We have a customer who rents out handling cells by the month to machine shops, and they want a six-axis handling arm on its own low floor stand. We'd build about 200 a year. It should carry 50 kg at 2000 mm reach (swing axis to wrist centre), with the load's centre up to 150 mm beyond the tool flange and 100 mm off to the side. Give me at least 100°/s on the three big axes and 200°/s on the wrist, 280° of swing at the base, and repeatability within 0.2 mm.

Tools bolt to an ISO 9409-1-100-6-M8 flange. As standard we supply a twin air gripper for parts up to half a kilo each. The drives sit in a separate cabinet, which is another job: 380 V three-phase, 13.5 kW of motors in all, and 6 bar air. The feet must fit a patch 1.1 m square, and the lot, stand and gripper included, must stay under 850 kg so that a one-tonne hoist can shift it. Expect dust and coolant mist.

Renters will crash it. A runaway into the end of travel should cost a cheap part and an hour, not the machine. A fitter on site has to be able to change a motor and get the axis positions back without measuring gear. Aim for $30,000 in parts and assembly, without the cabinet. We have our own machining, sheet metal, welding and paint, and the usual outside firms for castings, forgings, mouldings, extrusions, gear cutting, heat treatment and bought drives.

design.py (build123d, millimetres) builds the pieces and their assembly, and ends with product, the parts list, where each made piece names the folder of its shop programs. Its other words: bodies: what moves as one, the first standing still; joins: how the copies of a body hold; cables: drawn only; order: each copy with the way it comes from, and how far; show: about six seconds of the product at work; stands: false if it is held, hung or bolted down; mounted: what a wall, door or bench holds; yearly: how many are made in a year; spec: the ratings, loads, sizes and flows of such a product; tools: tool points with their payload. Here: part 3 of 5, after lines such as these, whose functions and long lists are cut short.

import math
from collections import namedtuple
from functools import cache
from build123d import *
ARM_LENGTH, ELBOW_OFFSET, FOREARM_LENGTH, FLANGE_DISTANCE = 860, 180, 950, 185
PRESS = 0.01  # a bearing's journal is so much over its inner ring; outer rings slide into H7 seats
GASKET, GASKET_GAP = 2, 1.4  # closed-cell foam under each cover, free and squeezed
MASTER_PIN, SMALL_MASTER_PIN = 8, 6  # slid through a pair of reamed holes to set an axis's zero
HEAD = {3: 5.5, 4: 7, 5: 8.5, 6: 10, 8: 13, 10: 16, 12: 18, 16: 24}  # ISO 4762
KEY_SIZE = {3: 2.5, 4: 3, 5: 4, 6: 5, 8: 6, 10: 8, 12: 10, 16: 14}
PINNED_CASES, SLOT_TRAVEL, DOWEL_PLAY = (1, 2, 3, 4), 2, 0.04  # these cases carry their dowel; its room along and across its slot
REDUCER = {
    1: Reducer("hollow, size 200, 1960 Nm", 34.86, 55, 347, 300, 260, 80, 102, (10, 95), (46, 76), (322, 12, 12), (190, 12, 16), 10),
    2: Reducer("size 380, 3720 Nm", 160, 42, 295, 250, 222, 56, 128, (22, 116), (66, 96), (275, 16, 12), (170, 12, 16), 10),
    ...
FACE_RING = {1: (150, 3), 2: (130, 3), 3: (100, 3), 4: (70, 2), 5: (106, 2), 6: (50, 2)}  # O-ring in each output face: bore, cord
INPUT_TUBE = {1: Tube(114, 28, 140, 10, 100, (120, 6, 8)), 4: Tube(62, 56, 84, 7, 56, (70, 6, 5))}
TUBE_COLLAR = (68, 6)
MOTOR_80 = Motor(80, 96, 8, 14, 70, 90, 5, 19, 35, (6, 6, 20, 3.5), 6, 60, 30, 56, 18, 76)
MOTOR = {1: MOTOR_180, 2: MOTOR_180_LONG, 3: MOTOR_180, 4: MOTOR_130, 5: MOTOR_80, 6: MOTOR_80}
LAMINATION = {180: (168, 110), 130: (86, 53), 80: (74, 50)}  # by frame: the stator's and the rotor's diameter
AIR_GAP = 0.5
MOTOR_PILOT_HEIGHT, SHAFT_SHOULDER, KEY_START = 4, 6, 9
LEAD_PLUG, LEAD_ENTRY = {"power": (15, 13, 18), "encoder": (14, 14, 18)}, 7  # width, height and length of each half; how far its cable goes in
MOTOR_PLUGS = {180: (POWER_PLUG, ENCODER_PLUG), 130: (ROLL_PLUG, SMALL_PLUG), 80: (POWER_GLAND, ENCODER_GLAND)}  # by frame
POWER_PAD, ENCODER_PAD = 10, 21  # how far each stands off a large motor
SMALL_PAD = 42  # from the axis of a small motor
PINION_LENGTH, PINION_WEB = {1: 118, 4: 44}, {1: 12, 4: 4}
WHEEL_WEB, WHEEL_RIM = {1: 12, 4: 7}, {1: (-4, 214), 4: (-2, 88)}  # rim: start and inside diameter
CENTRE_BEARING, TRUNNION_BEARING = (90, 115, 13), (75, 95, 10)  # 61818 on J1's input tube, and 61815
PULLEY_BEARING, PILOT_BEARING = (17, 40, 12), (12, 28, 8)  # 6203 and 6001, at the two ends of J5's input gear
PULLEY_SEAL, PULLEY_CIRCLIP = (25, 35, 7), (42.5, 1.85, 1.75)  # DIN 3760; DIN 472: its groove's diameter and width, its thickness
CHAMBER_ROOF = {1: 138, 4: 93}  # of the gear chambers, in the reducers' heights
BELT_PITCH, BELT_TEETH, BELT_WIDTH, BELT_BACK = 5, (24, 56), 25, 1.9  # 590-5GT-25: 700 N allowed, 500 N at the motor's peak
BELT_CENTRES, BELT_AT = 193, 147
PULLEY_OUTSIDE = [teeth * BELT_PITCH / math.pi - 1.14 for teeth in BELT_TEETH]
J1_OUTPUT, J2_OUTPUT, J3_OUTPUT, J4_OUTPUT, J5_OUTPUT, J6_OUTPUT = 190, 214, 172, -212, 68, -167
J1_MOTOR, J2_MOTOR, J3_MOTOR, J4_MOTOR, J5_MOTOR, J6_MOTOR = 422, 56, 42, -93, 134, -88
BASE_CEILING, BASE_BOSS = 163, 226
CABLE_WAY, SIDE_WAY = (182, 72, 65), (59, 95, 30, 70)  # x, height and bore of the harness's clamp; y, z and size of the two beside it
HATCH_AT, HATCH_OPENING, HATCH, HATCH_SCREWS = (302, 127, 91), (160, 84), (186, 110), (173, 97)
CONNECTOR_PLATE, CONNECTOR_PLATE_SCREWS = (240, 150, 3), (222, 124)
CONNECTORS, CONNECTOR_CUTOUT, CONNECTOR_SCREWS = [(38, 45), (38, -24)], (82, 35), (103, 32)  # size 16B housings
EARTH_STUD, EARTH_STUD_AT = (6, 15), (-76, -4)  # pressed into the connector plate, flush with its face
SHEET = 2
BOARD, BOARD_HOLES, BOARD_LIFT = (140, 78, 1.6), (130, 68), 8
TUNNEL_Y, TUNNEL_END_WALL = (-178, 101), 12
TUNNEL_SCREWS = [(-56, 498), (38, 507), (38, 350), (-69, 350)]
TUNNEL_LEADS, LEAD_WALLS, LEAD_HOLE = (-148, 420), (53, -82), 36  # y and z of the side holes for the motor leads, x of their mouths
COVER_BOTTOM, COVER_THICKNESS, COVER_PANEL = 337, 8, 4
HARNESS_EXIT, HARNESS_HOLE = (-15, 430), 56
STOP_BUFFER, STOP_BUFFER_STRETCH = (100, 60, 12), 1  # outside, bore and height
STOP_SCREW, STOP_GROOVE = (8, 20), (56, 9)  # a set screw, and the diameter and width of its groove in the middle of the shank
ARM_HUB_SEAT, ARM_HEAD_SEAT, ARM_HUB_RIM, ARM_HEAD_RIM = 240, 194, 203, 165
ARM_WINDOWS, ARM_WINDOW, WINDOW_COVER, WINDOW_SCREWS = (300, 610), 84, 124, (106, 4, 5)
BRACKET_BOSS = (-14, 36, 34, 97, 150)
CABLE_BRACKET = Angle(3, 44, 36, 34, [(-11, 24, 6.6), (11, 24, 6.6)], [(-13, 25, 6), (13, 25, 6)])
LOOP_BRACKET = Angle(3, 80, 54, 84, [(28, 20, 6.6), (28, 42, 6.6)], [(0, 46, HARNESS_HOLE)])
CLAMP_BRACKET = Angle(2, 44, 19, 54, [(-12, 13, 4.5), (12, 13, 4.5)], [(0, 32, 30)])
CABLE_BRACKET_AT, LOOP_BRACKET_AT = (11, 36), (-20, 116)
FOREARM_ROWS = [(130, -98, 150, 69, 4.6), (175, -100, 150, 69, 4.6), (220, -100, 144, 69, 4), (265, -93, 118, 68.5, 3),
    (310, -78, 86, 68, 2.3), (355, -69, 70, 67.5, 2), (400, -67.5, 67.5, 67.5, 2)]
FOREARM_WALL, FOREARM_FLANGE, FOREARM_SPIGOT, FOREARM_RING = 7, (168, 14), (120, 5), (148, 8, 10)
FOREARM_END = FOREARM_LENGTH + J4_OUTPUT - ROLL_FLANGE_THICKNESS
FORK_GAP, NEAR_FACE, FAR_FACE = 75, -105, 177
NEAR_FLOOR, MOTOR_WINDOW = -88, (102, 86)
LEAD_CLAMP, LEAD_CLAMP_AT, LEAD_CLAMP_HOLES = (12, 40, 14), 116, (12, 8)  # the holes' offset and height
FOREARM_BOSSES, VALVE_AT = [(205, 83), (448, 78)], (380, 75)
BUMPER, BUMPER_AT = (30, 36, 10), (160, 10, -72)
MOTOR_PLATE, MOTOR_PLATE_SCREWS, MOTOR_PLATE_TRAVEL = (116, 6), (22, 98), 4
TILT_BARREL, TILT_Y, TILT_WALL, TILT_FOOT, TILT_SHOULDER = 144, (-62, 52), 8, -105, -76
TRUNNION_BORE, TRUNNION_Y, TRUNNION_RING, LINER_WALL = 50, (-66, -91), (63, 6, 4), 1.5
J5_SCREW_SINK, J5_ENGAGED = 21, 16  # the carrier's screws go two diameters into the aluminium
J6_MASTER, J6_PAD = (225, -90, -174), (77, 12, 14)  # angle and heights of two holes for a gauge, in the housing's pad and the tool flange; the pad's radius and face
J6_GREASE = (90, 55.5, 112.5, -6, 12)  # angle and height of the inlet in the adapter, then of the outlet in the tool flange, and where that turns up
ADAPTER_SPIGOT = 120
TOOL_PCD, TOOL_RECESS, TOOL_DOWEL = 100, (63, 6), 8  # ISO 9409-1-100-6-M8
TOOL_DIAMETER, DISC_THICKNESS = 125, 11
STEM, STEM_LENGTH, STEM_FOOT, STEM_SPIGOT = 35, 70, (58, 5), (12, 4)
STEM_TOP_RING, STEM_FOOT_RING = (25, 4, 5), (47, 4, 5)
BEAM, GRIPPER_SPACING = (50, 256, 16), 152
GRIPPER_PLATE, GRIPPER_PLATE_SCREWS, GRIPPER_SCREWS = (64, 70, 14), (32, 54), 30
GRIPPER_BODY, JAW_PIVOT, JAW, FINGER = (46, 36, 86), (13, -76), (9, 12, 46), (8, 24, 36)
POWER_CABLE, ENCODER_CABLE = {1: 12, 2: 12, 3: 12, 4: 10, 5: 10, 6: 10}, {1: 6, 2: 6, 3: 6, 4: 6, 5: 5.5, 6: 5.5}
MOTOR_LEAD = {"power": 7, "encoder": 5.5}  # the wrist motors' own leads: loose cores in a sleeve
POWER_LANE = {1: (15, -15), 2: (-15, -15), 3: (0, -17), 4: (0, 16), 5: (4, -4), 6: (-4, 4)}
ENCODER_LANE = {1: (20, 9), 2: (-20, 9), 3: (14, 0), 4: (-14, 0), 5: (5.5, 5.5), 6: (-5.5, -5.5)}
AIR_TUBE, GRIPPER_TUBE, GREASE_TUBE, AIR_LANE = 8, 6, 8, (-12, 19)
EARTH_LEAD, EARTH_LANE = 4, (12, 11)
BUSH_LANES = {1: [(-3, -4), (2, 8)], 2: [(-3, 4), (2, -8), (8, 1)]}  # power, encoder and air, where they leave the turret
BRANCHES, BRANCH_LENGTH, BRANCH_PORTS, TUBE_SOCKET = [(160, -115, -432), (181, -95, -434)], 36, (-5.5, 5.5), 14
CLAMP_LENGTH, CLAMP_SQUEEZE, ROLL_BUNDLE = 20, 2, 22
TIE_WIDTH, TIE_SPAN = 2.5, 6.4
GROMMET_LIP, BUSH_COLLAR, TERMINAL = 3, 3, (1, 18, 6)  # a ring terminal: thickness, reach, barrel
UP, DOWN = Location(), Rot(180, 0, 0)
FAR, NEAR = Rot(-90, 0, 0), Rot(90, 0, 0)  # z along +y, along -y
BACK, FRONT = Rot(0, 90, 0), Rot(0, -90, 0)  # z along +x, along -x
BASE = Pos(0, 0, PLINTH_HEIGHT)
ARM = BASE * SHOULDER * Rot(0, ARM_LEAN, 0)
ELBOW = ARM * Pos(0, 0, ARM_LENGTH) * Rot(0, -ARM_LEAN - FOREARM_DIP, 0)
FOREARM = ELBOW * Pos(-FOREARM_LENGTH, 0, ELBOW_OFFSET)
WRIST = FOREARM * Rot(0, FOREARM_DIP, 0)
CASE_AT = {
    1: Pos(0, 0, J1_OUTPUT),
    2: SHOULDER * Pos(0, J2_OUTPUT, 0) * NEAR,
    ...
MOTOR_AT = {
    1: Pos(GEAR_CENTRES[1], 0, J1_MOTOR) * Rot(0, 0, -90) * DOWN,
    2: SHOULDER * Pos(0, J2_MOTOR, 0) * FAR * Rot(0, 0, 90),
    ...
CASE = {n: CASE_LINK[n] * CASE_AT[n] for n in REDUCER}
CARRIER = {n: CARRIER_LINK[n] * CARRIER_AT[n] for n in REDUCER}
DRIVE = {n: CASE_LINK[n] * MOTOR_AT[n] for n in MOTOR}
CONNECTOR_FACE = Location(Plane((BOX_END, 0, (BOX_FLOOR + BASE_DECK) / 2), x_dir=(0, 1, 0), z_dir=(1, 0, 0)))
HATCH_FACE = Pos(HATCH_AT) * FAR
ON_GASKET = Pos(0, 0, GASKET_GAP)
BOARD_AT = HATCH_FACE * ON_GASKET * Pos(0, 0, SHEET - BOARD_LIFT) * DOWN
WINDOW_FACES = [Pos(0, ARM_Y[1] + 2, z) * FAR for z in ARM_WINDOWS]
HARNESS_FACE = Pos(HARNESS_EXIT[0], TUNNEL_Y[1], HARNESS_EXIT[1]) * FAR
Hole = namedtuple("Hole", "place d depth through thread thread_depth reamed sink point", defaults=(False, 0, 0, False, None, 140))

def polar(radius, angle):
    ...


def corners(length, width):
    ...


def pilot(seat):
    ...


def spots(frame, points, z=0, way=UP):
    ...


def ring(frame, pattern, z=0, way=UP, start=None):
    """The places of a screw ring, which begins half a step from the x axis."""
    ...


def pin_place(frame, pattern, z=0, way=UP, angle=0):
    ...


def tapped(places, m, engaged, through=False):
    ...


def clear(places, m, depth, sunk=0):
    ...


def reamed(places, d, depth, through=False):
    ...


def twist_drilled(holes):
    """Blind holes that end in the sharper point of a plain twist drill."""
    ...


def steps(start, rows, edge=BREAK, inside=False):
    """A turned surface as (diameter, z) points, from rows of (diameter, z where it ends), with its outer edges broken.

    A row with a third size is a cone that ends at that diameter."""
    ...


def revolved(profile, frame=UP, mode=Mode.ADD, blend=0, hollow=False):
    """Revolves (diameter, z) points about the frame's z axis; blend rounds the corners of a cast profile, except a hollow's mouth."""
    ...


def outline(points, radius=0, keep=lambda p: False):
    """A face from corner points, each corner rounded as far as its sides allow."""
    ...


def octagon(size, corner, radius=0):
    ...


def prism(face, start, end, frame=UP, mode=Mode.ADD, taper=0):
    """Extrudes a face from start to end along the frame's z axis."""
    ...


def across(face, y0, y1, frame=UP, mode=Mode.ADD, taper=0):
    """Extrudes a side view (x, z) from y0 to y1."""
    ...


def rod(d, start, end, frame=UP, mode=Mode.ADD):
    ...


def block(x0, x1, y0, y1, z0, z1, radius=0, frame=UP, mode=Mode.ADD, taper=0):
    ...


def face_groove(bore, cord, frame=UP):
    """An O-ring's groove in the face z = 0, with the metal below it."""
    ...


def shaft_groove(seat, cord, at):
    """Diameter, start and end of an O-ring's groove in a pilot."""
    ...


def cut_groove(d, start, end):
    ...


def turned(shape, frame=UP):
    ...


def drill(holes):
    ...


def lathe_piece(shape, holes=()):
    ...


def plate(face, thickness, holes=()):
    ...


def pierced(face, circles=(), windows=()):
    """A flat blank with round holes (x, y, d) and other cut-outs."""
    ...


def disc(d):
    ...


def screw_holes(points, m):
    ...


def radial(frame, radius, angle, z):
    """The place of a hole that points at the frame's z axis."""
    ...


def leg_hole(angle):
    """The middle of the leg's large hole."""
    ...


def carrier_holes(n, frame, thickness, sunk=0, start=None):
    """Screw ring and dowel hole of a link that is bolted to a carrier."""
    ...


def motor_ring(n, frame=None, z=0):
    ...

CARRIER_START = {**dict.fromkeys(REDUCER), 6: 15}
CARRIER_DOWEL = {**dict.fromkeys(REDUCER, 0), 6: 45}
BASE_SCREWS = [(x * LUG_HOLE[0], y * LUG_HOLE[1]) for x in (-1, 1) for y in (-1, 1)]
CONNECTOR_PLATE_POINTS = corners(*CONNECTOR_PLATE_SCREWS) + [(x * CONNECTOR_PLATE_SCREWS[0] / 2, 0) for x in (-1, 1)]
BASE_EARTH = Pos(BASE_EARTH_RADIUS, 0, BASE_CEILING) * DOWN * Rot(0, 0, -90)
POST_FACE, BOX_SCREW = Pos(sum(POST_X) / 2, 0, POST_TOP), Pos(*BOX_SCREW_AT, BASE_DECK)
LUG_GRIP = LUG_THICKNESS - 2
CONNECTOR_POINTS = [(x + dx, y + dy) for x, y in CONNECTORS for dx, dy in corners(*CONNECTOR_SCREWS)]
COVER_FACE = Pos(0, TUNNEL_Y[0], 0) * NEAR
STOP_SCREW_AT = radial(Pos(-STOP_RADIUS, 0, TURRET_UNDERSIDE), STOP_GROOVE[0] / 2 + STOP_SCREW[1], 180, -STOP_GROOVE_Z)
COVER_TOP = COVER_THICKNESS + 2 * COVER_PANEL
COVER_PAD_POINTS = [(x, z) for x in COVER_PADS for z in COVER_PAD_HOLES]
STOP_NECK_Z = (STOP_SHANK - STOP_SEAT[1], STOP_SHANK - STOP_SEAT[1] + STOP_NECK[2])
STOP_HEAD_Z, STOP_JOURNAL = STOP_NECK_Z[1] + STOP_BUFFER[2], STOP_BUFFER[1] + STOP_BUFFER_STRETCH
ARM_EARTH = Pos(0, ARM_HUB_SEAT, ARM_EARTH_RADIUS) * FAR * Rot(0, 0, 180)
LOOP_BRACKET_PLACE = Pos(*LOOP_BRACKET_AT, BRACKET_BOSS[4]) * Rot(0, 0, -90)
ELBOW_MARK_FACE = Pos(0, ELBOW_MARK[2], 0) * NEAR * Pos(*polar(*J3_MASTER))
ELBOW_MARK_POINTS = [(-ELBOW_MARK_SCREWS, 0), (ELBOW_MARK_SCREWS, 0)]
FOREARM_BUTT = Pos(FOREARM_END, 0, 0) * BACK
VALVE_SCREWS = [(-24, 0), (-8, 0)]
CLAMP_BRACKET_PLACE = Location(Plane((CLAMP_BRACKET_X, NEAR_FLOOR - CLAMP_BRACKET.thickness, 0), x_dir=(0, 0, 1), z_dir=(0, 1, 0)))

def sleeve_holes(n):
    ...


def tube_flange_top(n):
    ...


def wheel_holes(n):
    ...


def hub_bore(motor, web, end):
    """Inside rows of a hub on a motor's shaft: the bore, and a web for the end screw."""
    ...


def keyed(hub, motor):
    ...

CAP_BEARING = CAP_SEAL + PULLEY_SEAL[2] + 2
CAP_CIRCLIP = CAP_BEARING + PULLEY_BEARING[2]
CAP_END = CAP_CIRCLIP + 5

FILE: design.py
TRUNNION_LENGTH, TRUNNION_COLLAR = TRUNNION_Y[0] - TRUNNION_Y[1], TRUNNION_Y[0] - NEAR_FLOOR
TRUNNION_SHAPE = (
    0,
    [(pilot(TRUNNION_BEARING[0]), TRUNNION_Y[0] + FORK_GAP), (TRUNNION_BEARING[0] + PRESS, TRUNNION_COLLAR), (TRUNNION_BEARING[0] + 6, TRUNNION_LENGTH)],
    [(TRUNNION_BORE, TRUNNION_LENGTH)],
)
TRUNNION_HOLES = clear(ring(UP, TRUNNION_RING, TRUNNION_LENGTH), 4, TRUNNION_LENGTH, 13)


def make_trunnion():
    return lathe_piece(TRUNNION_SHAPE, TRUNNION_HOLES)


ADAPTER_RIM, ADAPTER_TOP = TILT_FOOT - J6_OUTPUT, J6_MOTOR - J6_OUTPUT
ADAPTER_SHAPE = (
    REDUCER[6].flange[1],
    [(REDUCER[6].outside, ADAPTER_RIM), (pilot(ADAPTER_SPIGOT), ADAPTER_TOP)],
    [(REDUCER[6].pilot, REDUCER[6].case[1] + 1), (REDUCER[6].carrier + 3, REDUCER[6].length + 2),
        (40, ADAPTER_TOP - MOTOR_PILOT_HEIGHT - 1), (MOTOR_80.pilot, ADAPTER_TOP)],
)
ADAPTER_GREASE = radial(UP, REDUCER[6].outside / 2, *J6_GREASE[:2])
ADAPTER_HOLES = (
    clear(ring(UP, REDUCER[6].case_ring, REDUCER[6].flange[1], DOWN), 6, ADAPTER_RIM - REDUCER[6].flange[1])
    + reamed(pin_place(UP, REDUCER[6].case_ring, REDUCER[6].flange[1], DOWN), REDUCER[6].dowel, REDUCER[6].dowel + 3)
    + tapped(ring(UP, (MOTOR_80.pcd, 4), ADAPTER_TOP), MOTOR_80.m, 6)
    + [Hole(ADAPTER_GREASE, 5, 20, False, 6, 9)]
)


def make_motor_adapter():
    return lathe_piece(ADAPTER_SHAPE, ADAPTER_HOLES)


TOOL_FACE, TOOL_RING = -FLANGE_DISTANCE - J6_OUTPUT, (TOOL_PCD, 6, 8)
TOOL_FLANGE_SHAPE = (TOOL_FACE, [(TOOL_DIAMETER, 4)], [(TOOL_RECESS[0], TOOL_FACE + TOOL_RECESS[1]), (0, 0), (REDUCER[6].carrier, 4)])
TOOL_GREASE = radial(UP, TOOL_DIAMETER / 2, *J6_GREASE[2:4])
TOOL_FLANGE_HOLES = (
    carrier_holes(6, UP, -TOOL_FACE, 9, CARRIER_START[6])
    + tapped(ring(UP, TOOL_RING, TOOL_FACE, DOWN), 8, 9)
    + reamed(pin_place(UP, TOOL_RING, TOOL_FACE, DOWN), TOOL_DOWEL, 10)
    + twist_drilled([Hole(TOOL_GREASE, 5, TOOL_DIAMETER / 2 - J6_GREASE[4], False, 6, 9)]) + [Hole(Pos(*polar(J6_GREASE[4], J6_GREASE[2])), 5, -J6_GREASE[3])]
    + twist_drilled(reamed([radial(UP, TOOL_DIAMETER / 2, J6_MASTER[0], J6_MASTER[2] - J6_OUTPUT)], SMALL_MASTER_PIN, 8))
)


def make_tool_flange():  # ISO 9409-1-100-6-M8
    return lathe_piece(TOOL_FLANGE_SHAPE, TOOL_FLANGE_HOLES)


# ================================================================ gripper
DISC_TOP = DISC_THICKNESS + TOOL_RECESS[1] - 1
DISC_SHAPE = (0, [(TOOL_DIAMETER, DISC_THICKNESS), (pilot(TOOL_RECESS[0]), DISC_TOP)], [(STEM_SPIGOT[0], DISC_TOP)])
DISC_HOLES = (
    clear(ring(UP, TOOL_RING, 0, DOWN), 8, DISC_THICKNESS)
    + reamed(pin_place(UP, TOOL_RING, DISC_THICKNESS), TOOL_DOWEL, 7.5)
    + clear(ring(UP, STEM_TOP_RING, DISC_TOP), 5, DISC_TOP, 6)
)
STEM_SHAPE = (0, [STEM_FOOT, (STEM, STEM_LENGTH), (pilot(STEM_SPIGOT[0]), STEM_LENGTH + STEM_SPIGOT[1])], [(0, STEM_LENGTH + STEM_SPIGOT[1])])
STEM_HOLES = tapped(ring(UP, STEM_TOP_RING, STEM_LENGTH), 5, 10) + clear(ring(UP, STEM_FOOT_RING, 0, DOWN), 5, STEM_FOOT[1])
PLATE_SCREWS = [(x, y + side * GRIPPER_SPACING / 2) for side in (-1, 1) for x, y in corners(*GRIPPER_PLATE_SCREWS)]
BEAM_HOLES = (
    tapped(ring(UP, STEM_FOOT_RING, BEAM[2]) + spots(UP, PLATE_SCREWS, BEAM[2]), 5, BEAM[2], True)
    + [Hole(p, 15, BEAM[2], True) for p in spots(UP, [(0, -TOOL_PCD / 2), (0, TOOL_PCD / 2)], BEAM[2])]  # a key reaches the flange screws here
)
GRIPPER_POINTS = [(-GRIPPER_SCREWS / 2, 0), (GRIPPER_SCREWS / 2, 0)]
GRIPPER_PLATE_HOLES = (
    clear(spots(UP, corners(*GRIPPER_PLATE_SCREWS), GRIPPER_PLATE[2]), 5, GRIPPER_PLATE[2])
    + clear(spots(UP, GRIPPER_POINTS, GRIPPER_PLATE[2]), 6, GRIPPER_PLATE[2], 7)
)
FINGER_POINTS, FINGER_DROP = [(0, 0), (10, 0)], 30
FINGER_HOLES = tapped(spots(UP, [(x - 10, y) for x, y in FINGER_POINTS], FINGER[0]), 4, FINGER[0], True)
FINGER_AT = Pos(-JAW[0] / 2 - FINGER[0], 0, -FINGER_DROP - 10) * BACK


def make_gripper_disc():
    return lathe_piece(DISC_SHAPE, DISC_HOLES)


def make_gripper_stem():
    return lathe_piece(STEM_SHAPE, STEM_HOLES)


def make_gripper_beam():
    return plate(outline(corners(*BEAM[:2]), 2), BEAM[2], BEAM_HOLES)


def make_gripper_plate():
    return plate(outline(corners(*GRIPPER_PLATE[:2]), 2), GRIPPER_PLATE[2], GRIPPER_PLATE_HOLES)


def make_finger():
    return plate(outline(corners(FINGER[2], FINGER[1]), 2), FINGER[0], FINGER_HOLES)


# ================================================================ bought: reducers
def seal_size(r):
    return r.carrier, r.carrier + 2 * round(0.3 * (r.pilot - r.carrier)), 10 if r.carrier > 150 else 6


def pilot_ring(n):
    """Seat, cord and height of the O-ring on the pilot that faces the grease."""
    r = REDUCER[n]
    return r.pilot, FACE_RING[n][1], (r.flange[1] + r.case[1]) / 2


def ring_size(seat, cord, at):
    """The stock O-ring that a pilot's groove stretches a little."""
    return math.floor(shaft_groove(seat, cord, at)[0]), cord


def main_bearing(r):
    """Bore, outside, width and the two heights of a reducer's main bearings."""
    width = round(r.length / 9)
    return round(0.91 * r.carrier), (r.carrier + r.pilot) // 2, width, (r.case[0] + seal_size(r)[2] + 2, r.case[1] - width - 2)


def make_reducer_case(n):
    r = REDUCER[n]
    _, seal, seal_width = seal_size(r)
    _, outside, width, (first, second) = main_bearing(r)
    with BuildPart() as piece:
        inside = [(seal, r.case[0] + seal_width), (r.carrier + 0.2, first), (outside, first + width),
            (r.carrier + 0.2, second), (outside, second + width), (r.carrier + 0.2, r.case[1])]
        turned((r.case[0], [(pilot(r.pilot), r.flange[0]), (r.outside, r.flange[1]), (pilot(r.pilot), r.case[1])], inside))
        cut_groove(*shaft_groove(*pilot_ring(n)))
        dowel = [Hole(p, r.dowel + DOWEL_PLAY * (n not in PINNED_CASES), r.dowel + 2) for p in pin_place(UP, r.case_ring, r.flange[n != 5], DOWN if n == 5 else UP)]
        drill(clear(ring(UP, r.case_ring, r.flange[1]), r.case_ring[2], r.flange[1] - r.flange[0]) + dowel)
    return piece.part


def carrier_threads(n):
    r = REDUCER[n]
    return [] if n == 5 else tapped(ring(UP, r.carrier_ring, 0, DOWN, CARRIER_START[n]), r.carrier_ring[2], 1.5 * r.carrier_ring[2] + 2)


def make_reducer_carrier(n):
    r = REDUCER[n]
    waist, _, width, (first, second) = main_bearing(r)
    inside = [(r.bore, r.length)]
    if n in INPUT_TUBE:
        floor = r.length - INPUT_TUBE[n].depth
        inside = [(r.bore, floor), *[(TUBE_COLLAR[0] + 0.1, floor + TUBE_COLLAR[1] + 0.1)] * (n == 4), (INPUT_TUBE[n].sun + 0.1, r.length)]
    through = clear(ring(UP, r.carrier_ring, r.length), r.carrier_ring[2], r.length, J5_SCREW_SINK) if n == 5 else []
    dowel = [Hole(p, r.dowel + DOWEL_PLAY, r.dowel + 4) for p in pin_place(UP, r.carrier_ring, 0, DOWN, CARRIER_DOWEL[n])]
    with BuildPart() as piece:
        turned((0, [(pilot(r.carrier), first), (waist, second + width), (pilot(r.carrier), r.length)], inside))
        face_groove(*FACE_RING[n], DOWN)
        drill(carrier_threads(n) + through + dowel)
    return piece.part


def make_main_bearing(n):
    bore, outside, width, _ = main_bearing(REDUCER[n])
    return lathe_piece((0, [(outside, width)], [(bore + 0.06, width)]))


def input_threads(n):
    if n in INPUT_TUBE:
        return tapped(ring(UP, INPUT_TUBE[n].ring, tube_flange_top(n)), INPUT_TUBE[n].ring[2], INPUT_TUBE[n].thickness, True)
    return tapped([Pos(0, 0, PULLEY_SEAT - 1)], 6, 14) if n == 5 else []


END_WASHER, SLOT_WASHER = (6.6, 22, 2), (5.3, 10, 1)
PULLEY_SEAT, PULLEY_KEY, PULLEY_KEY_START = 104, (5, 5, 14, 3), CAP_CIRCLIP


def make_reducer_input(n):
    r = REDUCER[n]
    if n in INPUT_TUBE:
        tube, web = INPUT_TUBE[n], tube_flange_top(n) + WHEEL_WEB[n]
        outside = [(TUBE_COLLAR[0], r.length - tube.depth + TUBE_COLLAR[1])] * (n == 4)
        outside += [(tube.sun, r.length + 1), (tube.flange, tube_flange_top(n)), (pilot(tube.spigot), CHAMBER_ROOF[n] if n == 1 else web)]
        outside += [(CENTRE_BEARING[0] + PRESS, CHAMBER_ROOF[n] + CENTRE_BEARING[2])] * (n == 1)
        return lathe_piece((r.length - tube.depth + 0.1, outside, [(r.bore, outside[-1][1])]), input_threads(n))
    if n == 5:  # the maker's long input gear, ordered with its two journals and a ground land for the seal
        land, journal = PULLEY_SEAL[0], PULLEY_BEARING[0]
        rows = [(PILOT_BEARING[0] + PRESS, 0), (16, 12), (r.bore - 2, r.length), (land, CAP_BEARING - 3), (land, CAP_BEARING, land - 2.5),
            (journal + PRESS, CAP_CIRCLIP), (journal, PULLEY_SEAT - 1)]
        with BuildPart() as piece:
            turned((-PILOT_BEARING[2], rows, [(0, PULLEY_SEAT - 1)]))
            add(key_shape(journal, PULLEY_KEY, PULLEY_KEY_START), mode=Mode.SUBTRACT)
            drill(input_threads(n))
        return piece.part
    end = (MOTOR_AT[n].inverse() * CASE_AT[n]).position.Z - 14
    return keyed(lathe_piece((SHAFT_SHOULDER, [(r.bore - 2, end)], hub_bore(MOTOR[n], INPUT_WEB[n], end))), MOTOR[n])


INPUT_WEB = {**PINION_WEB, 2: 12, 3: 12, 6: 8}


# ================================================================ bought: motors
def motor_ring_size(m):
    cord = 2 if m.frame > 100 else 1.5
    return round(m.pilot + 3), cord


def motor_room(m):
    """Inside of a motor: the brake's diameter, the stator's span, the brake's span, and the journals."""
    return round(0.66 * m.frame), (-0.66 * m.length, -m.flange - 4), (-m.length + 4, -0.66 * m.length - 4), m.shaft + 5


def power_socket(m):
    return Pos(SMALL_PAD if m is MOTOR_80 else m.frame / 2 + POWER_PAD, 0, -m.socket_at) * BACK


def encoder_socket(m):
    if m.frame == 180:
        return Pos(m.block / 2 + ENCODER_PAD, 0, -m.length - m.block_length / 2) * BACK
    return Pos(SMALL_PAD, 0, -m.length - 8) * BACK


@cache
def make_motor_housing(m):
    half, inner = m.frame / 2, m.frame / 2 - m.notch
    brake, stator_span, brake_span, journal = motor_room(m)
    rear, groove, plug = round(m.length / 8), m.frame / 60, MOTOR_PLUGS[m.frame][0]
    with BuildSketch() as section:
        Rectangle(m.frame, m.frame)
        with Locations(*corners(2 * half, 2 * half)):
            RectangleRounded(2 * m.notch, 2 * m.notch, m.notch / 3, mode=Mode.SUBTRACT)
    with BuildSketch() as flutes:
        with PolarLocations(half, 4):
            with Locations(*[(0, side * (inner - (2 + 2.4 * k) * groove)) for side in (-1, 1) for k in range(4)]):
                Rectangle(2 * groove, 1.2 * groove)
    with BuildPart() as piece:
        prism(octagon(m.frame, m.frame / 18), -m.flange, 0)
        prism(section.sketch, -m.length, -m.flange)
        prism(flutes.sketch, rear - m.length, -m.flange - 2 * groove, mode=Mode.SUBTRACT)
        turned((0, [(pilot(m.pilot), MOTOR_PILOT_HEIGHT)], [(0, MOTOR_PILOT_HEIGHT)]))
        face_groove(*motor_ring_size(m))
        prism(outline(corners(plug.nut + 8, plug.nut + 8), 4), -POWER_PAD - 1, 0, power_socket(m))
        rod(plug.thread, 0, plug.socket, power_socket(m))
        if m is not MOTOR_80:
            for place in [Rot(0, 0, 90 * k) * Pos(half - 10, inner - 14, -m.length) * DOWN for k in range(4)]:
                revolved([(9, 1), (9, -4), (12, -4), (12, 1)], place, Mode.SUBTRACT)
                prism(outline([polar(2.9, 60 * k) for k in range(6)]), -3, 1, place, Mode.SUBTRACT)
        rod(journal + 0.06, -m.length - 1, MOTOR_PILOT_HEIGHT + 1, mode=Mode.SUBTRACT)
        rod(LAMINATION[m.frame][0], *stator_span, mode=Mode.SUBTRACT)
        rod(brake, *brake_span, mode=Mode.SUBTRACT)
        drill(clear(ring(UP, (m.pcd, 4)), m.m, m.flange))
    return piece.part


@cache
def make_motor_stator(m):
    _, (start, end), _, _ = motor_room(m)
    stator, rotor = LAMINATION[m.frame]
    return lathe_piece((start, [(stator, end)], [(rotor + 2 * AIR_GAP, end)]))


@cache
def make_motor_brake(m):
    d, _, (start, end), journal = motor_room(m)
    return lathe_piece((start, [(d, end)], [(journal + 0.2, end)]))


def shaft_thread(m):
    return tapped([Pos(0, 0, m.shaft_length)], m.end_thread, 2 * m.end_thread)


def key_shape(shaft, key, start):
    width, height, length, depth = key
    with BuildPart() as piece:
        with BuildSketch(Plane.YZ.offset(shaft / 2 - depth)):
            with Locations((0, start + length / 2)):
                SlotOverall(length, width, rotation=90)
        extrude(amount=height)
    return piece.part


@cache
def make_motor_rotor(m):
    _, (start, end), _, journal = motor_room(m)
    with BuildPart() as piece:
        rows = [(10, -m.length), (journal, start + 2), (LAMINATION[m.frame][1], end - 2), (journal, SHAFT_SHOULDER), (m.shaft - 0.02, m.shaft_length)]
        turned((-m.length - 14, rows, [(0, m.shaft_length)]))
        add(key_shape(m.shaft, m.key, KEY_START), mode=Mode.SUBTRACT)
        drill(shaft_thread(m))
    return piece.part


@cache
def make_motor_encoder(m):
    top, plug = -m.length - m.block_length, MOTOR_PLUGS[m.frame][1]
    with BuildPart() as piece:
        prism(octagon(m.block, m.block / 7, 3), top, -m.length)
        revolved([(0, top), (m.cap, top), (m.cap - 1, top - m.cap_length + 2), (m.cap - 5, top - m.cap_length),
            (m.cap - 10, top - m.cap_length), (m.cap - 11, top - m.cap_length + 1), (0, top - m.cap_length + 1)])
        if m.frame == 180:
            for x in range(-21, 22, 7):
                block(x - 2, x + 2, -m.block / 2 - 7, m.block / 2 + 7, top + 4, -m.length)
            prism(outline(corners(36, 36), 3), -ENCODER_PAD - 1, 0, encoder_socket(m))
        else:
            block(-8, 8, -11, 11, m.block / 2 - 2 - SMALL_PAD, 0, 2, encoder_socket(m))
        rod(plug.thread, 0, plug.socket, encoder_socket(m))
        rod(10.1, -m.length - 15, -m.length, mode=Mode.SUBTRACT)
    return piece.part


@cache
def make_angled_plug(p):
    """Along z from the socket's pad, with the cable leaving toward +x."""
    corner = Pos(0, 0, p.reach)
    with BuildPart() as piece:
        prism(outline([polar(p.nut / 2 - k % 2, 11.25 * k) for k in range(32)]), 0, 18)
        revolved([(0, 18), (p.body + 3, 18), (p.body + 3, p.reach * 0.55), (p.body - 2, p.reach * 0.55), (p.body - 2, p.reach), (0, p.reach)])
        with Locations(corner * Rot(90, 0, 0)):
            Sphere(p.body / 2, rotation=(0, 0, 135))
        revolved([(0, 0), (p.body - 3, 0), (p.body - 3, p.outlet * 0.5), (p.body + 2, p.outlet * 0.5),
            (p.body + 2, p.outlet - 6), (p.body - 8, p.outlet), (0, p.outlet)], corner * BACK)
        rod(p.thread, 0, p.socket + 1, mode=Mode.SUBTRACT)
    return piece.part


@cache
def make_straight_plug(p):
    with BuildPart() as piece:
        prism(outline([polar(p.nut / 2 - 0.5 * (k % 2), 11.25 * k) for k in range(32)]), 0, p.socket + 3)
        revolved([(0, p.socket + 3), (p.body, p.socket + 3), (p.body, p.reach - 4), (p.body - 4, p.reach), (0, p.reach)])
        rod(p.thread, 0, p.socket + 1, mode=Mode.SUBTRACT)
    return piece.part


def make_lead_plug(kind, socket):
    """The halves of a latching in-line pair meet at z = 0: the socket on the harness's side, the plug on the motor's."""
    width, height, length = LEAD_PLUG[kind]
    with BuildPart() as piece:
        prism(outline(corners(width, height), 1.5), 0, -length if socket else length)
        prism(outline(corners(width - 3, height - 3), 1), 0, -8, mode=Mode.SUBTRACT if socket else Mode.ADD)
        cable = {"power": POWER_CABLE, "encoder": ENCODER_CABLE}[kind][5] if socket else MOTOR_LEAD[kind]
        rod(cable, length - LEAD_ENTRY, length, DOWN if socket else UP, Mode.SUBTRACT)
        if not socket:
            block(-3, 3, height / 2, height / 2 + 1.5, -5, 9)
    return piece.part


POWER_PLUGS = {n: DRIVE[n] * power_socket(m) * Rot(0, 0, turn) for (n, m), turn in zip(MOTOR.items(), (180, 0, 150, -90, 0, 0))}
ENCODER_PLUGS = {n: DRIVE[n] * encoder_socket(m) * Rot(0, 0, turn) for (n, m), turn in zip(MOTOR.items(), (180, -90, -90, 0, 0, 0))}


# ================================================================ bought: small parts
@cache
def make_screw(standard, m, length):
    button = standard == "ISO7380"
    head, height = (1.9 * m if m < 6 else 10.5, 0.55 * m) if button else (HEAD[m], m)
    crown = [(head, 0.15 * height), (0.9 * head, 0.4 * height), (0.5 * head, height)] if button else [(head, 0.9 * height), (head - 0.2 * height, height)]
    tip = min(0.12 * m, 0.6)
    with BuildPart() as piece:
        revolved([(0, -length), (m - 2 * tip, -length), (m, tip - length), (m, 0), (head, 0), *crown, (0, height)])
        key = 0.62 * m if button else KEY_SIZE[m]
        prism(outline([polar(key / math.sqrt(3), 60 * k) for k in range(6)]), 0.45 * height, height + 1, mode=Mode.SUBTRACT)
    return piece.part


@cache
def make_set_screw(m, length):
    tip = min(0.12 * m, 0.6)
    with BuildPart() as piece:
        revolved([(0, -length), (m - 2 * tip, -length), (m, tip - length), (m, 0), (0, 0)])
        prism(outline([polar(m / 2 / math.sqrt(3), 60 * k) for k in range(6)]), -0.6 * m, 1, mode=Mode.SUBTRACT)
    return piece.part


@cache
def make_dowel(d):
    with BuildPart() as piece:
        revolved(steps(0, [(d, 2 * d)], 0.1 * d) + [(0, 2 * d), (0, 0)])
    return piece.part


@cache
def make_o_ring(bore, cord):
    with BuildPart() as piece:
        Torus((bore + cord) / 2, cord / 2)
    return piece.part


def make_lip_seal(bore, outside, width):
    wall, outside = (outside - bore) / 5, outside + 0.2  # the rubber jacket's press allowance
    with BuildPart() as piece:
        revolved([(outside, 0), (bore + wall, 0), (bore - 0.3, 0.7 * width), (bore + wall, 0.9 * width), (bore + 2 * wall, 0.35 * width),
            (outside - 1.5 * wall, 0.35 * width), (outside - 1.5 * wall, width), (outside, width)])
    return piece.part


def make_bearing_ring(size, inner):
    """The outer ring is drawn with its balls, which run in the inner ring's raceway."""
    bore, outside, width = size
    parting, relief = bore + 0.32 * (outside - bore) + 0.06 * (not inner), 0.3 * (outside - bore)
    raceway = [(parting, 0.25 * width), (parting - 1.4, 0.4 * width), (parting - 1.4, 0.6 * width), (parting, 0.75 * width)]
    with BuildPart() as piece:
        if inner:
            revolved([(bore + 1, 0), (parting, 0), *raceway, (parting, width), (bore + 1, width), (bore, width - 0.5), (bore, 0.5)])
        else:
            revolved([(parting + relief, 0), (outside - 1, 0), (outside, 0.5), (outside, width - 0.5), (outside - 1, width), (parting + relief, width),
                (parting, width - 0.5), *raceway[::-1], (parting, 0.5)])
    return piece.part


def make_pulley(large):
    """5GT pulleys with finished bores: the large one, which reaches over its bearing, in the reducer's heights; the small one in the motor's."""
    outside, teeth = PULLEY_OUTSIDE[large], BELT_TEETH[large]
    origin = J5_OUTPUT if large else J5_MOTOR
    start, end = BELT_AT - origin - 1, BELT_AT - origin + BELT_WIDTH + 1
    shaft, key, seat = (PULLEY_BEARING[0] + 0.02, PULLEY_KEY, PULLEY_SEAT) if large else (MOTOR_80.shaft, MOTOR_80.key, MOTOR_80.shaft_length + 1)
    with BuildSketch() as grooves:
        with PolarLocations(outside / 2 - 0.6, teeth):
            Circle(1.6)
    with BuildPart() as piece:
        if large:
            turned((start, [(outside, end)], [(outside - 12, CAP_END + 2), (shaft, seat), (24, end)]))
            turned((CAP_CIRCLIP, [(24, CAP_END + 3)], [(shaft, CAP_END + 3)]))
        else:
            turned((SHAFT_SHOULDER, [(32, start - 1.5), (outside + 6, start), (outside, end), (outside + 6, end + 1.5)], [(shaft, seat), (24, end + 1.5)]))
        prism(grooves.sketch, start, end, mode=Mode.SUBTRACT)
        block(0, shaft / 2 + key[1] - key[3] + 0.3, -key[0] / 2, key[0] / 2, 0, seat + 1, mode=Mode.SUBTRACT)
    return piece.part


def make_belt():
    def loop(extra):
        small, large = (d / 2 + extra for d in PULLEY_OUTSIDE)
        angle = math.degrees(math.acos((large - small) / BELT_CENTRES))
        near = [polar(large, side * angle) for side in (1, -1)]
        far = [(BELT_CENTRES + x, y) for x, y in (polar(small, side * angle) for side in (1, -1))]
        arcs = [Edge.make_three_point_arc(near[0], (-large, 0), near[1]), Edge.make_three_point_arc(far[0], (BELT_CENTRES + small, 0), far[1])]
        return Face(Wire(arcs + [Edge.make_line(a, b) for a, b in zip(near, far)]))

    with BuildPart() as piece:
        prism(loop(BELT_BACK), 0, BELT_WIDTH)
        prism(loop(0.02), 0, BELT_WIDTH, mode=Mode.SUBTRACT)
    return piece.part

def make_washer(bore, outside, thickness):
    return plate(pierced(disc(outside), [(0, 0, bore)]), thickness)


def make_circlip():
    """DIN 472, as it lies in its groove."""
    groove, _, thickness = PULLEY_CIRCLIP
    eyes = [(*polar(groove / 2 - 4.2, angle), 2.5) for angle in (-16, 16)]
    with BuildSketch() as shape:
        Circle(groove / 2)
        with Locations((0.7, 0)):
            Circle(groove / 2 - 3.2, mode=Mode.SUBTRACT)
        with Locations(*[eye[:2] for eye in eyes]):
            Circle(2.8)
        with Locations((groove / 2, 0)):
            Rectangle(groove, 5, mode=Mode.SUBTRACT)
    return plate(pierced(shape.sketch.face(), eyes), thickness)


def make_ring_terminal():
    thickness, reach, barrel = TERMINAL
    with BuildPart() as piece:
        rod(12, 0, thickness)
        block(0, reach / 2 + 1, -2.5, 2.5, 0, thickness)
        rod(barrel, reach / 2, reach, Pos(0, 0, barrel / 2 + 0.1) * BACK)
        rod(6.4, -1, thickness + 1, mode=Mode.SUBTRACT)
    return piece.part


def make_grease_plug():
    with BuildPart() as piece:
        turned((-8, [(10, 0), (15, 4)], [(0, 4)]))
        prism(outline([polar(2.9, 60 * k) for k in range(6)]), -1, 5, mode=Mode.SUBTRACT)
    return piece.part


def make_flush_plug():
    with BuildPart() as piece:
        turned((-6, [(6, 0)], [(0, 0)]))
        prism(outline([polar(1.73, 60 * k) for k in range(6)]), -3, 1, mode=Mode.SUBTRACT)
    return piece.part


def make_hose_fitting():
    return lathe_piece((-8, [(10, 0), (14, 18)], [(6, 18)]))


def make_grease_outlet():
    """A bulkhead union with its screw cap."""
    with BuildPart() as piece:
        revolved([(0, -20), (9, -20), (9, -12), (12, -12), (12, 0), (13, 0), (13, 15), (11, 17), (0, 17)])
        prism(outline([polar(9.8, 60 * k) for k in range(6)]), 0, 6)
        rod(6, -21, 10, mode=Mode.SUBTRACT)
    return piece.part


# Size, middle, screws and their thread, and holes left free, in the coordinates of the face that carries the plate
WARNING_SHEET = 2
WARNING_PLATES = {
    2: ((92, 70), (-18, 429), COVER_PAD_POINTS, 6, []),
    3: ((64, 40), (0, -6), ELBOW_MARK_POINTS, 4, [(0, 0, MASTER_PIN + 2)]),
}


def make_warning_plate(n):
    """Tells the fitter to prop the arm before this joint's motor comes out with its brake."""
    size, middle, points, m, free = WARNING_PLATES[n]
    return plate(pierced(Pos(*middle) * outline(corners(*size), 4), screw_holes(points, m) + free), WARNING_SHEET)


def make_stop_buffer():
    outside, bore, _ = STOP_BUFFER
    return lathe_piece((STOP_NECK_Z[1], [(outside, STOP_HEAD_Z)], [(bore, STOP_HEAD_Z)]))


def make_bumper():
    with BuildPart() as piece:
        prism(outline(corners(*BUMPER[:2]), 3), 0, BUMPER[2], taper=5)
        drill(clear([Pos(0, 0, BUMPER[2])], 5, BUMPER[2], 6))
    return piece.part


def cable_holes(joints, earth=False, air=False):
    """The harness's section where it carries the cables of these joints."""
    cables = [(*lane[n], size[n]) for lane, size in ((POWER_LANE, POWER_CABLE), (ENCODER_LANE, ENCODER_CABLE)) for n in joints]
    return cables + [(*EARTH_LANE, EARTH_LEAD)] * earth + [(*AIR_LANE, AIR_TUBE)] * air


def make_grommet(hole, sheet, cables):
    """Slit rubber that grips each cable; the sheet lies about z = 0."""
    end, lip = sheet / 2 + GROMMET_LIP, hole + 6
    holes = [Hole(Pos(x, y, end), d, 2 * end, True) for x, y, d in cables]
    return lathe_piece((-end, [(lip, -sheet / 2), (hole + 0.4, sheet / 2), (lip, end)], [(0, end)]), holes)


def make_harness_grommet(sheet=SHEET, earth=False):
    return make_grommet(HARNESS_HOLE, sheet, cable_holes((3, 4, 5, 6), earth))


def make_lead_bush(n):
    holes = [Hole(Pos(*lane, BUSH_COLLAR), d, BUSH_COLLAR, True) for lane, d in zip(BUSH_LANES[n], (POWER_CABLE[n], ENCODER_CABLE[n], AIR_TUBE))]
    return lathe_piece((-11, [(LEAD_HOLE + 0.4, 0), (LEAD_HOLE + 8, BUSH_COLLAR)], [(LEAD_HOLE - 7, 0), (0, BUSH_COLLAR)]), holes)


def make_harness_clamp(n):
    """Slit rubber, where the harness's twist ends: squeezed into the base's cable way, or held in the forearm's bracket."""
    if n == 4:
        return make_grommet(CLAMP_BRACKET.leg_holes[0][2], CLAMP_BRACKET.thickness, cable_holes((5, 6)))
    with BuildPart() as piece:
        prism(pierced(disc(CABLE_WAY[2] + CLAMP_SQUEEZE), cable_holes(MOTOR, True, True)), -CLAMP_LENGTH / 2, CLAMP_LENGTH / 2)
    return piece.part


LEAD_CLAMP_WAYS = {kind: Pos(0, side * LEAD_CLAMP_HOLES[0], LEAD_CLAMP_HOLES[1]) * FRONT for kind, side in (("power", -1), ("encoder", 1))}


def make_lead_clamp():
    length, width, height = LEAD_CLAMP
    with BuildPart() as piece:
        prism(outline(corners(length, width), 2), 0, height)
        for kind, way in LEAD_CLAMP_WAYS.items():
            rod(MOTOR_LEAD[kind], -length, length, way, Mode.SUBTRACT)
        drill(clear([Pos(0, 0, height)], 4, height, 5))
    return piece.part


def make_trunnion_liner():
    """A plastic bush with a rounded lip, over which the J6 leads turn."""
    inside, outside, top = TRUNNION_BORE - 2 * LINER_WALL, TRUNNION_BORE + 0.04, TRUNNION_LENGTH + LINER_WALL
    with BuildPart() as piece:
        revolved([(inside, 0), (outside, 0), (outside, TRUNNION_LENGTH), (outside + 4, TRUNNION_LENGTH), (outside + 4, top), (inside, top)])
        fillet(piece.edges().group_by(Axis.Z)[-1].sort_by(SortBy.RADIUS)[0], 2 * LINER_WALL)
    return piece.part


def make_standoff():
    return lathe_piece((0, [(4.2, BOARD_LIFT)], [(0, BOARD_LIFT)]), tapped([Pos(0, 0, BOARD_LIFT)], 3, BOARD_LIFT, True))


CONNECTOR_THREADS = tapped(spots(UP, corners(*CONNECTOR_SCREWS), 0, DOWN), 4, 7, True)


def make_connector_housing():
    with BuildPart() as piece:
        prism(outline(corners(113, 43), 3), 0, 7)
        prism(outline(corners(93, 43), 4), 7, 29)
        prism(outline(corners(CONNECTOR_CUTOUT[0] - 4, CONNECTOR_CUTOUT[1] - 2), 2), -10, 0)
        drill(CONNECTOR_THREADS)
    return piece.part


def make_connector_hood():
    with BuildPart() as piece:
        across(outline([(-46.5, 29), (46.5, 29), (46.5, 80), (32, 94), (-46.5, 94)], 5), -21.5, 21.5)
        prism(outline([polar(18, 60 * k) for k in range(6)]), 46, 54, Pos(0, 0, 58) * BACK)
        revolved([(0, 54), (30, 54), (28, 68), (22, 72), (0, 72)], Pos(0, 0, 58) * BACK)
    return piece.part


def make_connector_latch():
    """A stirrup: a hooked cheek on each side of the housing, and the bar by which it is closed."""
    cheek = outline([(20, 12), (31, 9), (54, 22), (54, 34), (47, 46), (39, 47), (35, 36), (22, 44), (17, 38), (26, 28)], 2)
    with BuildPart() as piece:
        for side in (-1, 1):
            across(cheek, side * 21.5, side * 23.5)
        block(51, 53.5, -22, 22, 23, 33)
    return piece.part


def make_air_inlet():
    with BuildPart() as piece:
        revolved([(0, -20), (9, -20), (9, -12), (12, -12), (12, 0), (16, 0), (16, 30), (12, 32), (12, 44), (9, 46), (9, 54), (0, 54)])
        prism(outline([polar(11, 60 * k) for k in range(6)]), 0, 12)
        rod(5, -21, 55, mode=Mode.SUBTRACT)
    return piece.part


def make_nut(thread, flats, height):
    return plate(pierced(outline([polar(flats / math.sqrt(3), 60 * k) for k in range(6)]), [(0, 0, thread)]), height)


def make_earth_stud():
    thread, length = EARTH_STUD
    return lathe_piece((0, [(thread + 0.1, CONNECTOR_PLATE[2]), (thread, length)], [(0, length)]))


VALVE_PORTS, VALVE_INLET, VALVE_LEAD = [Pos(-46, y, 9) * FRONT for y in (6, -6)], Pos(-16, 22, 9) * FAR, Pos(36, 0, 22) * BACK


def make_valve():
    with BuildPart() as piece:
        block(-36, 2, -12, 12, 0, 28, 1.5)
        block(1, 36, -12, 12, 3, 30, 3)
        for port in VALVE_PORTS + [VALVE_INLET]:
            rod(10, -11, 0, port)
        rod(4, -LEAD_ENTRY, 0, VALVE_LEAD, Mode.SUBTRACT)
        drill(clear(spots(UP, VALVE_SCREWS, 28), 4, 28))
    return piece.part


def cable_tie(radius, top, half_width, width):
    """A band round a circle about the origin and a block that ends at y = top."""
    def loop(extra):
        corner = Vector(half_width + extra, top + extra)
        angle = math.degrees(math.atan2(corner.Y, corner.X) - math.acos((radius + extra) / corner.length))
        x, y = polar(radius + extra, angle)
        sides = Wire.make_polygon([(x, y), corner, (-corner.X, corner.Y), (-x, y)], close=False)
        return Face(Wire([Edge.make_three_point_arc((x, y), (0, -radius - extra), (-x, y)), *sides.edges()]))

    with BuildPart() as piece:
        prism(loop(1.2), 0, width)
        prism(loop(0), 0, width, mode=Mode.SUBTRACT)
        block(-0.8 * width, 0.8 * width, top + 1, top + 1 + 1.2 * width, 0, width)
    return piece.part


def make_cable_tie():
    return cable_tie(FOREARM_ROWS[-1][3] + 0.15, VALVE_AT[1] + 30, 12, 4)


def make_harness_tie():
    """Round the harness, through a hole in the bracket and over its edge."""
    return cable_tie(ROLL_BUNDLE / 2, ROLL_BUNDLE / 2 + CABLE_BRACKET.thickness, TIE_SPAN / 2, TIE_WIDTH)


GRIPPER_PORTS = [Pos(GRIPPER_BODY[0] / 2, 0, z) * BACK for z in (-20, -40)]
GRIPPER_THREADS = tapped(spots(UP, GRIPPER_POINTS), 6, 9) + tapped(GRIPPER_PORTS, 5, 4)


def make_gripper_body():
    width, depth, height = GRIPPER_BODY
    with BuildPart() as piece:
        prism(outline(corners(width, depth), 2), -height, 0)
        block(-width, width, -JAW[1] / 2 - 0.05, JAW[1] / 2 + 0.05, -height - 1, JAW_PIVOT[1] + 10, mode=Mode.SUBTRACT)
        block(-6, 6, -depth, depth, -height - 1, JAW_PIVOT[1] + 4, mode=Mode.SUBTRACT)
        for x, y in corners(18, depth):
            block(x - 2, x + 2, y - 3, y + 3, JAW_PIVOT[1] + 10, 1, mode=Mode.SUBTRACT)
        for side in (-1, 1):
            rod(5, -10, 10, Pos(side * JAW_PIVOT[0], 0, JAW_PIVOT[1]) * FAR)
        drill(GRIPPER_THREADS + [Hole(Pos(x, side * depth / 2, z) * way, 4.2, 6) for side, way in ((-1, NEAR), (1, FAR)) for x in (-17, 17) for z in (-12, -52)])
    return piece.part


JAW_SCREWS = [Pos(JAW[0] / 2, 0, -FINGER_DROP - x) * BACK for x, _ in FINGER_POINTS]


def make_gripper_jaw():
    thickness, width, length = JAW
    with BuildPart() as piece:
        rod(14, -width / 2, width / 2, FAR)
        block(-thickness / 2, thickness / 2, -width / 2, width / 2, -length, 0)
        rod(5.05, -width, width, FAR, Mode.SUBTRACT)
        drill(clear(JAW_SCREWS, 4, thickness))
    return piece.part


def make_air_fitting():
    return lathe_piece((-4, [(5, 0), (10, 8), (11, 20)], [(2.5, 20)]))


def make_tube_branch():
    with BuildPart() as piece:
        rod(11, 0, BRANCH_LENGTH / 2)
        prism(outline(corners(11.5, 23), 5), BRANCH_LENGTH / 2 - 4, BRANCH_LENGTH / 2 + 4)
        for y in BRANCH_PORTS:
            rod(10.5, BRANCH_LENGTH / 2, BRANCH_LENGTH, Pos(0, y, 0))
        for port in spots(UP, [(0, y) for y in BRANCH_PORTS], BRANCH_LENGTH) + [DOWN]:
            rod(GRIPPER_TUBE, -TUBE_SOCKET, 0, port, Mode.SUBTRACT)
            rod(4, -BRANCH_LENGTH / 2, -TUBE_SOCKET, port, Mode.SUBTRACT)
        block(-2, 2, -8, 8, BRANCH_LENGTH / 2 - 2, BRANCH_LENGTH / 2 + 2, mode=Mode.SUBTRACT)
    return piece.part


# ================================================================ the harness's way
LINKS = ["base", "turret", "lower arm", "elbow", "forearm", "wrist", "flange"]
FRAME_OF = dict(zip(LINKS, (BASE, BASE, ARM, ELBOW, FOREARM, WRIST, WRIST)))
TIE_Y, TIE_Z = CABLE_BRACKET_AT[1] - ROLL_BUNDLE / 2, BRACKET_BOSS[4] + CABLE_BRACKET.height - TIE_SPAN / 2
ON_SHEET = GASKET_GAP + SHEET / 2
WINDOW_Y = WINDOW_FACES[0].position.Y + ON_SHEET
LOOP_GRIP, ROLL_GRIP = (LOOP_BRACKET_PLACE * leg_hole(LOOP_BRACKET)).position, (CLAMP_BRACKET_PLACE * leg_hole(CLAMP_BRACKET)).position
# Body, point and direction in that body's frame, and where the lanes are laid another way round, their x axis
# J1 twists 1 m of harness, from the clamp in the base to the turret's grommet: 160 degrees a metre. J4 twists 0.72 m, from the
# elbow's ties to the clamp in the fork: 250 degrees a metre. The loops beside J2 and J3 are gripped at both ends.
HARNESS = {
    "connector box": ("base", (CABLE_WAY[0] + 22, 0, CABLE_WAY[1]), (-1, 0, 0)),
    "J1 clamp": ("base", (CABLE_WAY[0], 0, CABLE_WAY[1]), (-1, 0, 0)),
    "chamber": ("base", (CABLE_WAY[0] - 18, 0, CABLE_WAY[1]), (-1, 0, 0)),
    "J1 loop in": ("base", (104, 26, 68), (-0.7, 0.7, -0.1)),
    "J1 loop far": ("base", (10, 96, 54), (-1, 0.25, -0.1)),
    "J1 loop front": ("base", (-105, 20, 41), (-0.1, -1, -0.1)),
    "J1 loop near": ("base", (-37, -87, 34), (1, -0.1, 0.1)),
    "J1 loop out": ("base", (33, -43, 78), (0.1, 0.8, 0.6)),
    "J1 mouth": ("base", (0, 0, 165), (0, 0, 1)),
    "J1 sleeve": ("base", (0, 0, 358), (0, 0, 1)),
    "junction box": ("turret", (HARNESS_EXIT[0], 76, HARNESS_EXIT[1]), (0, 1, 0)),
    "turret grommet": ("turret", (HARNESS_EXIT[0], TUNNEL_Y[1] + ON_SHEET, HARNESS_EXIT[1]), (0, 1, 0)),
    "J2 sleeve": ("turret", (HARNESS_EXIT[0], TUNNEL_Y[1] + 14, HARNESS_EXIT[1]), (0, 1, 0)),
    "J2 loop out": ("turret", (-175, 296, 455), (-1, 0.15, 0.15)),
    "J2 loop": ("lower arm", (-140, 305, 20), (0, 0, 1)),
    "J2 loop in": ("lower arm", (-25, 312, 215), (0.4, -0.1, 1)),
    "lower window": ("lower arm", (0, WINDOW_Y, ARM_WINDOWS[0]), (0, -1, 0)),
    "girder foot": ("lower arm", (0, 146, ARM_WINDOWS[0] + 68), (0, 0, 1)),
    "girder head": ("lower arm", (0, 146, ARM_WINDOWS[1] - 68), (0, 0, 1)),
    "upper window": ("lower arm", (0, WINDOW_Y, ARM_WINDOWS[1]), (0, 1, 0)),
    "J3 loop out": ("lower arm", (-70, 310, 680), (-0.75, 0.15, 0.65)),
    "J3 loop": ("elbow", (-165, 318, 100), (0.15, -0.3, 1)),
    "J3 loop in": ("elbow", (-122, 196, 190), (0.45, -0.9, 0.15)),
    "loop bracket": ("elbow", LOOP_GRIP, (1, 0, 0)),
    "behind the loop bracket": ("elbow", (16, 114, 194), (1, -0.1, -0.1)),
    "elbow top": ("elbow", (64, 70, 184), (0, -1, -0.1)),
    "bracket": ("elbow", (22, TIE_Y, TIE_Z), (-1, 0, 0)),
    "past the bracket": ("elbow", (-8, TIE_Y, TIE_Z), (-1, 0, 0)),
    "J4 sleeve": ("elbow", (-90, 0, ELBOW_OFFSET), (-1, 0, 0)),
    "roll flange": ("forearm", (FOREARM_END - 15, 0, 0), (-1, 0, 0)),
    "forearm": ("forearm", (420, -10, 0), (-1, -0.15, 0), (0, 1, -1)),
    "fork": ("forearm", ROLL_GRIP + (14, 0, 0), (-1, 0, 0), (0, 1, 0)),
    "J4 clamp": ("forearm", ROLL_GRIP, (-1, 0, 0)),
}
ELBOW_BRANCH = {  # a conduit takes the J3 and J4 cables from the loop bracket down to their motors
    "conduit head": ("elbow", (46, 86, 180), (0.7, -0.6, -0.4), (0, 0, -1)),
    "conduit foot": ("elbow", (102, 28, 126), (0.35, -0.5, -0.8)),
}


def stations(rows, side):
    """A frame at each point, with z along the harness; its x follows the bends."""
    side, last, frames = Vector(side), None, {}
    for name, (body, point, *ways) in rows.items():
        link = FRAME_OF[body]
        way, *relaid = [((link * Pos(w)).position - link.position).normalized() for w in ways]
        if relaid:
            side = relaid[0]
        elif last and last.cross(way).length > 1e-6:
            side = side.rotate(Axis((0, 0, 0), last.cross(way)), last.get_angle(way))
        side = side - way * side.dot(way)
        last, frames[name] = way, Location(Plane((link * Pos(point)).position, side, way))
    return frames


def pointing(point, way):
    return Location(Plane(point, Vector(way).cross(Vector(0, 0, 1)), way))


STATION = stations(HARNESS, (0, 0, 1)) | stations(ELBOW_BRANCH, (0, 0, 1))
# The in-line plugs of the wrist motors lie in the window behind the cable cover, with z toward the motor
LEAD_PLUGS = {(n, kind): FOREARM * pointing((203, y, side * z), (-1, lean, side * spread)) * Pos(0, 0, LEAD_PLUG[kind][2])
    for n, y, z, lean, spread, sides in ((5, -49, 10, 0.36, 0.42, (1, -1)), (6, -69, 9, -0.58, 0.26, (-1, 1))) for kind, side in zip(LEAD_PLUG, sides)}


# ================================================================ fasteners
def seats_of(holes, link):
    """Where the heads of the screws in these holes bear."""
    return [link * h.place * Pos(0, 0, -h.sink[1] if h.sink else 0) for h in holes if not h.reamed]


def case_screws(n):
    return ring(CASE[n], REDUCER[n].case_ring, REDUCER[n].flange[0], DOWN)


def carrier_screws(n, grip):
    return ring(CARRIER[n], REDUCER[n].carrier_ring, -grip, DOWN, CARRIER_START[n])


def motor_screws(n):
    return motor_ring(n, DRIVE[n], -MOTOR[n].flange)


def shaft_screw(n):
    return [DRIVE[n] * Pos(0, 0, MOTOR[n].shaft_length + 1 + INPUT_WEB[n])]


WHEEL = {1: CASE[1], 4: CASE[4] * Rot(0, 0, -90)}
TRUNNION = WRIST * Pos(0, TRUNNION_Y[0], 0) * NEAR
END_WASHERS = [CASE[5] * Pos(0, 0, PULLEY_SEAT), DRIVE[5] * Pos(0, 0, MOTOR[5].shaft_length + 1)]
PLATE_BACK = BASE * CONNECTOR_FACE * ON_GASKET
PLATE_FACE = PLATE_BACK * Pos(0, 0, CONNECTOR_PLATE[2])
WINDOWS = [BASE * HARNESS_FACE] + [ARM * face for face in WINDOW_FACES]
WARNING_AT = {2: BASE * COVER_FACE * ON_GASKET * Pos(0, 0, COVER_TOP), 3: ELBOW * ELBOW_MARK_FACE}
FLANGE_WASHERS = ring(FOREARM * FOREARM_BUTT, FOREARM_RING, -FOREARM_FLANGE[1], DOWN)
EARTH_TERMINALS = [BASE * BASE_EARTH, ARM * ARM_EARTH, PLATE_BACK * Pos(*EARTH_STUD_AT) * DOWN]
SLOT_WASHERS = spots(DRIVE[5], corners(*MOTOR_PLATE_SCREWS), MOTOR_PLATE[1])
# Cap screws are grade 12.9. Every screw in a joint, on a motor, on a shaft or in the gripper is set with thread locker.
CAP, BUTTON, SET_SCREW = "ISO4762", "ISO7380", "ISO4026"
SCREWS = {  # standard, thread, length, body, places
    "Base screw": (CAP, 16, 45, "base", spots(BASE, BASE_SCREWS, LUG_GRIP)),
    "Connector plate screw": (CAP, 6, 12, "base", spots(PLATE_FACE, CONNECTOR_PLATE_POINTS)),
    "Connector screw": (CAP, 4, 10, "base", spots(PLATE_BACK, CONNECTOR_POINTS, 0, DOWN)),
    "Box screw": (CAP, 6, 8, "base", [BASE * BOX_SCREW]),
    "Hatch screw": (BUTTON, 5, 12, "base", spots(BASE * HATCH_FACE * ON_GASKET, corners(*HATCH_SCREWS), SHEET)),
    "Board screw": (BUTTON, 3, 6, "base", spots(BASE * BOARD_AT, corners(*BOARD_HOLES), BOARD[2])),
    "Base earth screw": (CAP, 6, 10, "base", [EARTH_TERMINALS[0] * Pos(0, 0, TERMINAL[0])]),
    "J1 carrier screw": (CAP, 16, 50, "base", carrier_screws(1, J1_OUTPUT - BASE_CEILING)),
    "J1 sleeve screw": (CAP, 5, 16, "base", seats_of(sleeve_holes(1), CARRIER[1])),
    "J1 case screw": (CAP, 12, 50, "turret", case_screws(1)),
    "J1 wheel screw": (CAP, 8, 20, "J1 gear", seats_of(wheel_holes(1), WHEEL[1])),
    "J1 motor screw": (CAP, 12, 35, "turret", motor_screws(1)),
    "J1 shaft screw": (CAP, 12, 35, "J1 rotor", shaft_screw(1)),
    "Turret cover screw": (CAP, 8, 20, "turret", spots(BASE * COVER_FACE * ON_GASKET, TUNNEL_SCREWS, COVER_THICKNESS)),
    "J2 plate screw": (BUTTON, 6, 10, "turret", spots(WARNING_AT[2], COVER_PAD_POINTS, WARNING_SHEET)),
    "Turret window screw": (BUTTON, 5, 12, "turret", ring(WINDOWS[0] * ON_GASKET, WINDOW_SCREWS, SHEET)),
    "Stop screw": (SET_SCREW, *STOP_SCREW, "turret", [BASE * STOP_SCREW_AT]),
    "J2 case screw": (CAP, 12, 50, "turret", case_screws(2)),
    "J2 motor screw": (CAP, 12, 35, "turret", motor_screws(2)),
    "J2 shaft screw": (CAP, 12, 35, "J2 rotor", shaft_screw(2)),
    "J2 carrier screw": (CAP, 16, 50, "lower arm", carrier_screws(2, ARM_HUB_SEAT - J2_OUTPUT)),
    "Arm earth screw": (CAP, 6, 10, "lower arm", [EARTH_TERMINALS[1] * Pos(0, 0, TERMINAL[0])]),
    "Window cover screw": (BUTTON, 5, 12, "lower arm", [p for face in WINDOWS[1:] for p in ring(face * ON_GASKET, WINDOW_SCREWS, SHEET)]),
    "J3 carrier screw": (CAP, 12, 40, "lower arm", carrier_screws(3, ARM_HEAD_SEAT - J3_OUTPUT)),
    "J3 case screw": (CAP, 10, 40, "elbow", case_screws(3)),
    "J3 motor screw": (CAP, 12, 35, "elbow", motor_screws(3)),
    "J3 shaft screw": (CAP, 12, 35, "J3 rotor", shaft_screw(3)),
